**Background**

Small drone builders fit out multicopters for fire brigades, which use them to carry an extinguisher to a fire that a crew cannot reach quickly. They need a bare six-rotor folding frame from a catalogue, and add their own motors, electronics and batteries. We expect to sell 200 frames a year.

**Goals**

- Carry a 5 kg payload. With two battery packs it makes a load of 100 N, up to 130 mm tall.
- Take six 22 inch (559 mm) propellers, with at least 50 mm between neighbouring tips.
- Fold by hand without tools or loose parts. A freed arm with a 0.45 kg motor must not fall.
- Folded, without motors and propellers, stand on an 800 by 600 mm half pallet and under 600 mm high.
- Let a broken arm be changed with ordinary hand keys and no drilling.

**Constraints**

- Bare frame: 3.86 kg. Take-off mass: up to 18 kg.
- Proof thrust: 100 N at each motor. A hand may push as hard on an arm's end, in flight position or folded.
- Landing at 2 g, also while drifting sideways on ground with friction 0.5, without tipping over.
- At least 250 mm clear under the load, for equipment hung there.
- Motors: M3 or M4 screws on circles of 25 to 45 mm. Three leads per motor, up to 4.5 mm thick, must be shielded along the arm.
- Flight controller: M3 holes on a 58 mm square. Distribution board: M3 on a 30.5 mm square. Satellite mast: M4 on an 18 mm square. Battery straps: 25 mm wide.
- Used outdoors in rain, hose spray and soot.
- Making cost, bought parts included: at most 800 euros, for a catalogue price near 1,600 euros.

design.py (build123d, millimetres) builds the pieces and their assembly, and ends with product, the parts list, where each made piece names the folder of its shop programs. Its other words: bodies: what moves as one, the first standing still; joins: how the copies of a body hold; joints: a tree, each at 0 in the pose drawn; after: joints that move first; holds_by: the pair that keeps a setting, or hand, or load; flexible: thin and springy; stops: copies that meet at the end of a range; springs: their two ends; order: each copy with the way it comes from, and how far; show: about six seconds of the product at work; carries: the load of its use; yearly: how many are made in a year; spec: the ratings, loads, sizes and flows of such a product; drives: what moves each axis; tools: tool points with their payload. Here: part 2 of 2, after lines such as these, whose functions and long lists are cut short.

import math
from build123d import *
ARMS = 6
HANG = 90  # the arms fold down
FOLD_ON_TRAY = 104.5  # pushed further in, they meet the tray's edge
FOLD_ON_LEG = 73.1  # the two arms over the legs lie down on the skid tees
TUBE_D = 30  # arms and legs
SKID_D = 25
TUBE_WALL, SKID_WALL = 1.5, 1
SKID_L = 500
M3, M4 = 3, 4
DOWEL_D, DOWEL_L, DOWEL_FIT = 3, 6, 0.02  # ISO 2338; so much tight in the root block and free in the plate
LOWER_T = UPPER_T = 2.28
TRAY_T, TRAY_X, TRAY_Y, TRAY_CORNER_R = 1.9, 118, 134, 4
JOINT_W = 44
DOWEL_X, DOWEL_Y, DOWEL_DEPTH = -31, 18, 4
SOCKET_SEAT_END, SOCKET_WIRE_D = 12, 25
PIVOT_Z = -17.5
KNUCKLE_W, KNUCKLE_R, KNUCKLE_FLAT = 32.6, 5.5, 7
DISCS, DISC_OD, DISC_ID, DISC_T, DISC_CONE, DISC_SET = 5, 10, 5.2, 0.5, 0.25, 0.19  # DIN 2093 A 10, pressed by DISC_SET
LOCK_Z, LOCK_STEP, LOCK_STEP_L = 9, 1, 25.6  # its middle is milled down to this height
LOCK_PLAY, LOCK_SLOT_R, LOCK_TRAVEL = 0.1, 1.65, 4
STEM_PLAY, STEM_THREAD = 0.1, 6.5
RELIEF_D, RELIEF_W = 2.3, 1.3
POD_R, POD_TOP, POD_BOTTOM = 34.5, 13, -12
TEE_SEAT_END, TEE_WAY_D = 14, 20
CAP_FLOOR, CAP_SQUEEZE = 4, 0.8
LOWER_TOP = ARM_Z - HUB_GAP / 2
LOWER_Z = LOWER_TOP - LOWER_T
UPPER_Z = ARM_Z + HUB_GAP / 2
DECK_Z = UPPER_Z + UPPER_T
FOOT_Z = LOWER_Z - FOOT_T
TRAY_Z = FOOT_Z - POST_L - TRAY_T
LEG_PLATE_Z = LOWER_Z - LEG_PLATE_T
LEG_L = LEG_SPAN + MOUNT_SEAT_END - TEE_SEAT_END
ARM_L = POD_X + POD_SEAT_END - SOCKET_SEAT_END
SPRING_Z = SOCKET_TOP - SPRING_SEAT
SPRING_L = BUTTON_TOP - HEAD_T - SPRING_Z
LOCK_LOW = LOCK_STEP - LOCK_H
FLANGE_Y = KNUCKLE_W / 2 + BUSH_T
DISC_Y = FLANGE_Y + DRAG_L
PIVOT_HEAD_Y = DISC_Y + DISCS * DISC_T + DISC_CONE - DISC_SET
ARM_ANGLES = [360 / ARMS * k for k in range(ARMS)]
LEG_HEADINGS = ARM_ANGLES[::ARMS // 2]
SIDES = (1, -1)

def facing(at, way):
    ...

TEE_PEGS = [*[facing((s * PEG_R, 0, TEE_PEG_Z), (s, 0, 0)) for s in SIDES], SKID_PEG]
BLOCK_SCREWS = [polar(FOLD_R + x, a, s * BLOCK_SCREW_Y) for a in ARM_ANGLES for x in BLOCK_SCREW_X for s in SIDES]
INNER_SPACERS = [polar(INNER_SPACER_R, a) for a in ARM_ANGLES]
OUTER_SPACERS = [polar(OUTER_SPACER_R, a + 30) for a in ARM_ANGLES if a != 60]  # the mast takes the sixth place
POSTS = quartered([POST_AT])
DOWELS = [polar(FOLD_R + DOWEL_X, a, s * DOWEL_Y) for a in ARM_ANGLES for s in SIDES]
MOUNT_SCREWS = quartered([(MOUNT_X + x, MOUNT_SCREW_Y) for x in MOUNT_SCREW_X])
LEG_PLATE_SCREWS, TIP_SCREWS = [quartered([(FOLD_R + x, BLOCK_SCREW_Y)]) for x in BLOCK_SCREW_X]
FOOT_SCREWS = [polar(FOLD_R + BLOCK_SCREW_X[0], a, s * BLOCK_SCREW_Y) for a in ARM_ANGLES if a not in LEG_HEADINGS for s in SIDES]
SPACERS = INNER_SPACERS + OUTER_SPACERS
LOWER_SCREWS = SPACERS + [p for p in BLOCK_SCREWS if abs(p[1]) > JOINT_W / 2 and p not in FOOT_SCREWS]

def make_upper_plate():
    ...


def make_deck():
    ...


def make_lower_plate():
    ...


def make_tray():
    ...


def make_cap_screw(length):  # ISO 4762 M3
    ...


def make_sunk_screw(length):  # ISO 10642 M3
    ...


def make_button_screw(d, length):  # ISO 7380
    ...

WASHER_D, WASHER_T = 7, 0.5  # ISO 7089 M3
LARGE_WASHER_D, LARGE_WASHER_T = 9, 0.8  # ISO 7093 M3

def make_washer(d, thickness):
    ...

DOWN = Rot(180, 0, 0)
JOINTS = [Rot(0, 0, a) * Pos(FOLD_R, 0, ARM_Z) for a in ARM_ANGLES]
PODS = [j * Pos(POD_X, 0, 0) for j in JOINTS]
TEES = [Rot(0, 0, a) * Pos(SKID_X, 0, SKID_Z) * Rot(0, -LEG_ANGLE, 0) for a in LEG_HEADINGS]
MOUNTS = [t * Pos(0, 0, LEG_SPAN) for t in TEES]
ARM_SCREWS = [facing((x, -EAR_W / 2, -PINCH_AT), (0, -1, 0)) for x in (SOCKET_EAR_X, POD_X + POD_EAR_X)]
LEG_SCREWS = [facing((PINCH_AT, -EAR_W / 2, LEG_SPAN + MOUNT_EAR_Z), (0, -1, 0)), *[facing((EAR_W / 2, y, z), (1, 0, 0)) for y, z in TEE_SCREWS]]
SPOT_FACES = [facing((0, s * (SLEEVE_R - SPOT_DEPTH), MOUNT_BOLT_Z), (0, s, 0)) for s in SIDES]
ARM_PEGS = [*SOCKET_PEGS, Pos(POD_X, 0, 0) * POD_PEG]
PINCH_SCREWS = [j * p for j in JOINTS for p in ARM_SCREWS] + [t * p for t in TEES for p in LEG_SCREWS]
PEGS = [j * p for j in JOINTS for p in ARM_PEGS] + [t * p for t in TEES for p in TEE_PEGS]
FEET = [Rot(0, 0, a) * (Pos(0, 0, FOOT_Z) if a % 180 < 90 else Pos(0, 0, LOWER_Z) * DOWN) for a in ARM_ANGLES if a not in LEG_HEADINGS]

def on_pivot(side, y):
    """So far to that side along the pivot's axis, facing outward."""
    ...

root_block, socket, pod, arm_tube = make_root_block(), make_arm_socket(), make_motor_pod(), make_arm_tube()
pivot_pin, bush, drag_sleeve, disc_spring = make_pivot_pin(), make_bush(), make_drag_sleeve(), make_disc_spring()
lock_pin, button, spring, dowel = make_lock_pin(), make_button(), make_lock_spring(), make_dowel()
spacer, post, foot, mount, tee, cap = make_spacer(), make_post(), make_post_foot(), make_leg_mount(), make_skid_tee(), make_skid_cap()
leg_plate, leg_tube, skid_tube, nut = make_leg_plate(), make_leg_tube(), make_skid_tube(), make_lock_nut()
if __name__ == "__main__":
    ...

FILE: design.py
    washer, large_washer = make_washer(WASHER_D, WASHER_T), make_washer(LARGE_WASHER_D, LARGE_WASHER_T)
    upper_screw, deck_screw, pinch_screw, cross_bolt = make_sunk_screw(8), make_sunk_screw(10), make_cap_screw(12), make_cap_screw(40)
    peg, m3_screw, foot_screw, leg_plate_screw = [make_button_screw(M3, length) for length in (4, 8, 12, 18)]
    tray_screw, post_screw, mount_screw = [make_button_screw(M4, length) for length in (10, 14, 16)]
    assembly = Compound(children=[
        Pos(0, 0, LOWER_Z) * make_lower_plate(),  # Lower plate
        Pos(0, 0, UPPER_Z) * make_upper_plate(),  # Upper plate
        Pos(0, 0, DECK_Z) * make_deck(),  # Deck
        Pos(0, 0, TRAY_Z) * make_tray(),  # Tray
        *[Pos(x, y, LOWER_TOP) * spacer for x, y in SPACERS],  # Spacer
        *[f * foot for f in FEET],  # Post foot
        *[Pos(x, y, FOOT_Z) * Rot(0, 0, 90) * Rot(0, 90, 0) * post for x, y in POSTS],  # Tray post
        *[j * root_block for j in JOINTS],  # Root block
        *[Pos(x, y, LOWER_TOP + DOWEL_DEPTH - DOWEL_L) * dowel for x, y in DOWELS],  # Dowel
        *[j * socket for j in JOINTS],  # Arm socket
        *[j * on_pivot(s, KNUCKLE_W / 2) * bush for j in JOINTS for s in SIDES],  # Bush
        *[j * on_pivot(-1, FLANGE_Y) * drag_sleeve for j in JOINTS],  # Drag sleeve
        *[j * on_pivot(-1, DISC_Y + k * DISC_T) * disc_spring for j in JOINTS for k in range(DISCS)],  # Disc spring
        *[j * on_pivot(-1, PIVOT_HEAD_Y) * pivot_pin for j in JOINTS],  # Pivot pin
        *[j * on_pivot(1, JOINT_W / 2) * large_washer for j in JOINTS],  # Pivot washer
        *[j * on_pivot(1, JOINT_W / 2 + LARGE_WASHER_T) * m3_screw for j in JOINTS],  # Pivot screw
        *[j * Pos(0, 0, LOCK_Z) * lock_pin for j in JOINTS],  # Lock pin
        *[j * Pos(0, 0, SPRING_Z) * spring for j in JOINTS],  # Lock spring
        *[j * Pos(0, 0, LOCK_Z) * button for j in JOINTS],  # Button
        *[j * Pos(SOCKET_SEAT_END, 0, 0) * arm_tube for j in JOINTS],  # Arm tube
        *[p * pod for p in PODS],  # Motor pod
        *[Rot(0, 0, a) * Pos(0, 0, LEG_PLATE_Z) * leg_plate for a in LEG_HEADINGS],  # Leg plate
        *[m * mount for m in MOUNTS],  # Leg mount
        *[t * Pos(0, 0, TEE_SEAT_END) * Rot(0, -90, 0) * leg_tube for t in TEES],  # Leg tube
        *[t * tee for t in TEES],  # Skid tee
        *[t * Pos(0, CAP_FLOOR - SKID_L / 2, 0) * Rot(0, 0, 90) * skid_tube for t in TEES],  # Skid tube
        *[t * facing((0, s * SKID_L / 2, 0), (0, -s, 0)) * cap for t in TEES for s in SIDES],  # Skid cap
        *[Pos(x, y, DECK_Z) * upper_screw for x, y in BLOCK_SCREWS + OUTER_SPACERS],  # Upper screw
        *[Pos(x, y, DECK_Z + UPPER_T) * deck_screw for x, y in INNER_SPACERS],  # Deck screw
        *[Pos(x, y, LOWER_Z) * DOWN * m3_screw for x, y in LOWER_SCREWS],  # Lower screw
        *[Pos(x, y, FOOT_Z) * DOWN * foot_screw for x, y in FOOT_SCREWS + TIP_SCREWS],  # Foot screw
        *[Pos(x, y, LEG_PLATE_Z) * DOWN * leg_plate_screw for x, y in LEG_PLATE_SCREWS],  # Leg plate screw
        *[Pos(x, y, LOWER_Z) * mount_screw for x, y in MOUNT_SCREWS],  # Mount screw
        *[Pos(x, y, LOWER_TOP) * post_screw for x, y in POSTS],  # Post screw
        *[Pos(x, y, TRAY_Z) * DOWN * tray_screw for x, y in POSTS],  # Tray screw
        *[p * pinch_screw for p in PINCH_SCREWS],  # Pinch screw
        *[p * peg for p in PEGS],  # Peg screw
        *[m * p * washer for m in MOUNTS for p in SPOT_FACES],  # Bolt washer
        *[m * SPOT_FACES[1] * Pos(0, 0, WASHER_T) * cross_bolt for m in MOUNTS],  # Cross bolt
        *[m * SPOT_FACES[0] * Pos(0, 0, WASHER_T) * nut for m in MOUNTS],  # Lock nut
    ])


# ---- The product
def copies(name, count, limb=1, skip=0):
    """The copies of a piece on that arm or leg, after the first few."""
    return [f"{name}-{skip + (limb - 1) * count + k + 1}" for k in range(count)]


def pegged(limb, n, places, skip=0):
    return [put([name], way(limb * p, 0, 0, 1), 15) for name, p in zip(copies("Peg screw", len(places), n, skip), places)]


def point(place, *at):
    return [round(v, 3) for v in (place * Pos(*at)).position]


def way(place, *along):
    return [round(v, 5) for v in (place * Pos(*along)).position - place.position]


def put(names, direction, travel):
    return {"put": names, "from": list(direction), "travel": travel}


def block_steps(n):
    return [{"group": f"block {n}", "steps": [{"put": [f"Root block-{n}"]}, put(copies("Dowel", 2, n), BELOW, 10)]}, put([f"@block {n}"], UP, 30)]


def arm_steps(n, j):
    out, across = way(j, 1, 0, 0), [way(j, 0, s, 0) for s in SIDES]
    return [
        {"put": [f"Drag sleeve-{n}"], "path": [way(j, 0, 8, 0), way(j, 25, 0, 0)]},
        {"group": f"arm {n}", "steps": [
            {"put": [f"Arm socket-{n}"]},
            *[put([name], side, 12) for name, side in zip(copies("Bush", 2, n), across)],
            put([f"Arm tube-{n}"], out, 50),
            put([f"Motor pod-{n}"], out, 45),
            *pegged(j, n, ARM_PEGS),
            put(copies("Pinch screw", len(ARM_SCREWS), n), across[1], 40)]},
        put([f"@arm {n}"], out, 30),
        {"group": f"pivot {n}", "steps": [
            {"put": [f"Pivot pin-{n}"]},
            *[put([name], across[0], 50) for name in reversed(copies("Disc spring", DISCS, n))]]},
        put([f"@pivot {n}"], across[1], 50),
        put([f"Pivot washer-{n}"], across[0], 10),
        put([f"Pivot screw-{n}"], across[0], 15),
        {"put": [f"Lock pin-{n}"], "path": [[0, 0, -LOCK_TRAVEL], way(j, 0, -50, 0)]},  # along the bottom of its slots, under the hooks
        put([f"Lock spring-{n}"], UP, 15),
        put([f"Button-{n}"], UP, 35)]


def leg_steps(n, t):
    along, across = [way(t, 0, s, 0) for s in SIDES], [way(t, s, 0, 0) for s in SIDES]
    ear_screw, *tee_screws = copies("Pinch screw", len(LEG_SCREWS), n, ARMS * len(ARM_SCREWS))
    return [
        {"group": f"leg {n}", "steps": [
            {"put": [f"Skid tee-{n}"]},
            put([f"Skid tube-{n}"], along[0], 280),
            put([f"Leg tube-{n}"], way(t, 0, 0, 1), 45),
            *pegged(t, n, TEE_PEGS, ARMS * len(ARM_PEGS)),
            put(tee_screws, across[0], 30),
            *[put([name], side, 35) for name, side in zip(copies("Skid cap", 2, n), along)]]},
        put([f"@leg {n}"], way(t, 0, 0, -1), 50),
        *[put([name], side, 10) for name, side in zip(copies("Bolt washer", 2, n), along)],
        put([f"Cross bolt-{n}", ear_screw], along[1], 45),
        put([f"Lock nut-{n}"], along[0], 15)]


ALUMINIUM, SPRING_STEEL, SLEEVE_STEEL = "aluminium 6061-T6", "stainless steel 304", "stainless steel 303"
PIN_STEEL = "steel C45"  # bright drawn and not hardened, so that plating does not make it brittle
PIVOT_STEEL = "alloy steel 42CrMo4"  # bar sold quenched and tempered to 30 HRC, yield 750 MPa or more; turned and plated as sold
ANODISED, BLACK_ZINC, BLACKENED = "#303032 anodised", "#28282a zinc", "blackened steel"
CARBON = {"material": "carbon fibre", "finish": "#232325 plastic"}  # matt epoxy over the weave
CARBON_DENSITY = 1.55e-3
UP, BELOW = (0, 0, 1), (0, 0, -1)
ARM_LIST, LEG_LIST = list(enumerate(JOINTS, 1)), list(enumerate(TEES, 1))
FOLDS = {n: FOLD_ON_LEG if a in LEG_HEADINGS else FOLD_ON_TRAY for n, a in enumerate(ARM_ANGLES, 1)}


def made(folder, material=ALUMINIUM, finish=ANODISED, **more):
    return {"folder": folder, "material": material, "finish": finish, **more}


def black_screw(name):
    """Threads go in with threadlocker: M3 to 1 N m, pinch screws and buttons to 0.6, M4 to 2.5.
    A pivot screw is drawn up until its hanging arm takes 10 N at the pod to move."""
    return {"bought": name, "finish": BLACK_ZINC}


def stainless(name):
    """What passes through a carbon tube is A4, and goes in wet with sealing threadlocker: pegs to 0.3 N m, cross bolts to 0.6."""
    return {"bought": name, "material": "stainless steel 316", "finish": BLACKENED}


def carbon_tube(d, wall, length):
    """The tube's maker cuts it, drills all its holes in one jig and seals ends and holes with epoxy."""
    grams = math.pi * (d - wall) * wall * length * CARBON_DENSITY
    return {"bought": f"roll-wrapped carbon fibre tube {d} h9 x {d - 2 * wall:g}, ground, glass outer ply, {length:.0f} long, drilled and sealed", **CARBON, "grams": round(grams)}


def thread(male, start, end):
    return {"male": male, "d": M3, "pitch": 0.5, "from": [0, 0, start], "to": [0, 0, end]}


product = {
    "name": "Hexacopter fire emergency drone frame",
    "yearly": 200,
    "pieces": {
        "Lower plate": made("lower_plate"),
        "Upper plate": made("upper_plate"),
        "Deck": made("deck"),
        "Tray": made("tray"),
        "Spacer": made("spacer"),
        "Tray post": made("tray_post"),
        "Post foot": made("post_foot"),
        "Root block": made("root_block"),
        "Arm socket": made("arm_socket"),
        "Motor pod": made("motor_pod"),
        "Leg plate": made("leg_plate"),
        "Leg mount": made("leg_mount"),
        "Skid tee": made("skid_tee"),
        "Pivot pin": made("pivot_pin", PIVOT_STEEL, BLACK_ZINC),
        "Drag sleeve": made("drag_sleeve", SLEEVE_STEEL, BLACKENED),
        "Lock pin": made("lock_pin", PIN_STEEL, BLACK_ZINC, threads=[thread(False, 0, LOCK_LOW)]),
        "Button": made("button", PIN_STEEL, BLACK_ZINC, threads=[thread(True, -RELIEF_W, -STEM_THREAD)]),
        "Lock spring": made("lock_spring", SPRING_STEEL, BLACKENED),
        "Skid cap": made("skid_cap", "rubber EPDM", "black rubber"),
        "Arm tube": carbon_tube(TUBE_D, TUBE_WALL, ARM_L),
        "Leg tube": carbon_tube(TUBE_D, TUBE_WALL, LEG_L),
        "Skid tube": carbon_tube(SKID_D, SKID_WALL, SKID_L - 2 * CAP_FLOOR),
        "Bush": {"bought": "flanged plain bush 5 x 7 x 5, flange 11, bore E10 once pressed in, nylon without lubricant", "material": "PA6-GF30", "finish": "dark grey plastic", "grams": 0.22},
        "Disc spring": {"bought": "disc spring DIN 2093 A, 10 x 5.2 x 0.5, 325 N", "material": "stainless spring steel 301", "finish": BLACKENED, "grams": 0.22, "flexible": True},
        "Dowel": {"bought": "ISO2338 3x6", "material": "stainless steel 303"},
        "Pivot washer": {**black_screw("large or penny washer ISO7093 M3, 9 x 0.8, zinc steel"), "material": "mild steel", "grams": 0.35},
        "Pivot screw": black_screw("ISO7380 M3x8"),
        "Upper screw": black_screw("ISO10642 M3x8"),
        "Deck screw": black_screw("ISO10642 M3x10"),
        "Lower screw": black_screw("ISO7380 M3x8"),
        "Foot screw": black_screw("ISO7380 M3x12"),
        "Leg plate screw": black_screw("ISO7380 M3x18"),
        "Mount screw": black_screw("ISO7380 M4x16"),
        "Post screw": black_screw("ISO7380 M4x14"),
        "Tray screw": black_screw("ISO7380 M4x10"),
        "Pinch screw": black_screw("ISO4762 M3x12"),
        "Peg screw": stainless("ISO7380 M3x4"),
        "Bolt washer": stainless("ISO7089 M3"),
        "Cross bolt": stainless("ISO4762 M3x40"),
        "Lock nut": stainless("ISO10511 M3"),
    },
    "bodies": {
        "hub": ["Lower plate-1"],
        **{f"arm {n}": [*[f"{name}-{n}" for name in ("Arm socket", "Arm tube", "Motor pod", "Lock spring")], *copies("Bush", 2, n), *copies("Pinch screw", len(ARM_SCREWS), n),
                        *copies("Peg screw", len(ARM_PEGS), n)] for n, _ in ARM_LIST},
        **{f"lock {n}": [f"Button-{n}", f"Lock pin-{n}"] for n, _ in ARM_LIST},
    },
    "joins": [
        *[[f"Arm tube-{n}", f"{name}-{n}", "clamp"] for n, _ in ARM_LIST for name in ("Arm socket", "Motor pod")],
        *[[name, f"{host}-{n}", "press"] for n, _ in ARM_LIST for piece, host in (("Bush", "Arm socket"), ("Dowel", "Root block")) for name in copies(piece, 2, n)],
        *[[f"{a}-{n}", f"{b}-{n}", "clamp"] for n, _ in LEG_LIST for a, b in (("Leg tube", "Leg mount"), ("Leg tube", "Skid tee"), ("Skid tube", "Skid tee"))],
        *[[name, f"Skid tube-{n}", "press"] for n, _ in LEG_LIST for name in copies("Skid cap", 2, n)],
    ],
    # The frame is sold without motors, boards or leads, so no axis has a drive: the folds are worked by hand.
    "drives": [],
    "joints": [
        # The lock holds an arm level, and the pivot's drag holds it at every other angle.
        # The button frees the first 26 degrees only; on the way up bevels and ramps push it down, and it snaps home by itself
        *[{"name": f"fold {n}", "type": "hinge", "on": "hub", "moves": f"arm {n}", "at": point(j, 0, 0, PIVOT_Z), "axis": way(j, 0, 1, 0), "range": [0, FOLDS[n]],
           "after": {f"button {n}": LOCK_TRAVEL}, "holds_by": [f"Lock pin-{n}", f"Root block-{n}"]} for n, j in ARM_LIST],
        # At 0 the pin rests in the wedge; with the arm folded it rises LOCK_TAKE_UP further, to the end of its slots
        *[{"name": f"button {n}", "type": "slide", "on": f"arm {n}", "moves": f"lock {n}", "at": point(j, 0, 0, LOCK_Z), "axis": list(BELOW), "range": [0, LOCK_TRAVEL]} for n, j in ARM_LIST],
    ],
    "stops": [
        *[{"joint": f"fold {n}", "at": 0, "between": [f"Arm socket-{n}", f"Root block-{n}"]} for n, _ in ARM_LIST],
        *[{"joint": f"fold {n}", "at": FOLD_ON_TRAY, "between": [f"Arm tube-{n}", "Tray-1"]} for n in FOLDS if FOLDS[n] == FOLD_ON_TRAY],
        *[{"joint": f"fold {n}", "at": FOLD_ON_LEG, "between": [f"Motor pod-{n}", f"Skid tee-{leg}"]} for leg, n in enumerate((n for n in FOLDS if FOLDS[n] == FOLD_ON_LEG), 1)],
        *[{"joint": f"button {n}", "at": LOCK_TRAVEL, "between": [f"Lock pin-{n}", f"Arm socket-{n}"]} for n, _ in ARM_LIST],
    ],
    "springs": [{"copy": f"Lock spring-{n}", "from": [f"arm {n}", point(j, 0, 0, SPRING_Z)], "to": [f"lock {n}", point(j, 0, 0, SPRING_Z + SPRING_L)]} for n, j in ARM_LIST],
    "order": [
        {"put": ["Lower plate-1"]},
        *[step for k in range(1, len(SPACERS) + 1) for step in (put([f"Spacer-{k}"], UP, 30), put([f"Lower screw-{k}"], BELOW, 20))],
        *[step for n, _ in ARM_LIST for step in block_steps(n)],
        put(copies("Lower screw", len(LOWER_SCREWS) - len(SPACERS), skip=len(SPACERS)), BELOW, 20),
        put([*copies("Leg plate", 2), *copies("Post foot", len(FEET))], BELOW, 20),
        put([*copies("Leg plate screw", len(LEG_PLATE_SCREWS)), *copies("Foot screw", len(FOOT_SCREWS + TIP_SCREWS))], BELOW, 25),
        put([*copies("Leg mount", 2), *copies("Tray post", 4)], BELOW, 30),
        put([*copies("Mount screw", len(MOUNT_SCREWS)), *copies("Post screw", len(POSTS))], UP, 20),
        put(["Upper plate-1"], UP, 30),
        put(copies("Upper screw", len(BLOCK_SCREWS + OUTER_SPACERS)), UP, 20),
        put(["Deck-1"], UP, 20),
        put(copies("Deck screw", ARMS), UP, 20),
        *[step for n, t in LEG_LIST for step in leg_steps(n, t)],
        put(["Tray-1"], BELOW, 30),
        put(copies("Tray screw", len(POSTS)), BELOW, 20),
        *[step for n, j in ARM_LIST for step in arm_steps(n, j)],
    ],
    "show": [
        {"move": {f"button {n}": LOCK_TRAVEL for n in FOLDS}, "seconds": 0.6},
        {"move": {f"fold {n}": min(angle, HANG) for n, angle in FOLDS.items()}, "seconds": 2.4},
        {"move": {f"fold {n}": 0 for n in FOLDS}, "seconds": 2.4},
        {"move": {f"button {n}": 0 for n in FOLDS}, "seconds": 0.6},
    ],
    "tools": [{"on": "Tray-1", "at": [0, 0, TRAY_Z], "payload_kg": 5}],
    "carries": [{"on": ["Tray-1"], "newtons": 100}],  # two flight packs and the extinguisher
    "spec": {
        "grams": 3860,
        "loads": [
            {"on": "Motor pod-1", "newtons": 100, "way": list(UP), "at": point(PODS[0], 0, 0, POD_TOP)},  # proof thrust, on stop face and pivot
            {"on": "Motor pod-2", "newtons": 100, "way": list(BELOW), "at": point(PODS[1], 0, 0, POD_TOP)},  # a hand leaning on a pod, on the lock
            {"on": "Tray-1", "newtons": 240, "way": [0, -1, 0], "at": [round(TRAY_Y / math.tan(math.radians(ARM_ANGLES[1]))), TRAY_Y, TRAY_Z]},  # 100 N on a folded arm
            {"on": "Skid tee-1", "newtons": 180, "way": list(UP), "at": point(TEES[0], 0, 0, 0)},  # 18 kg landing at 2 g
            {"on": "Skid tee-1", "newtons": 200, "way": [0.447, 0, 0.894], "at": point(TEES[0], 0, 0, 0)},  # the same with side drift, at friction 0.5
        ],
    },
}
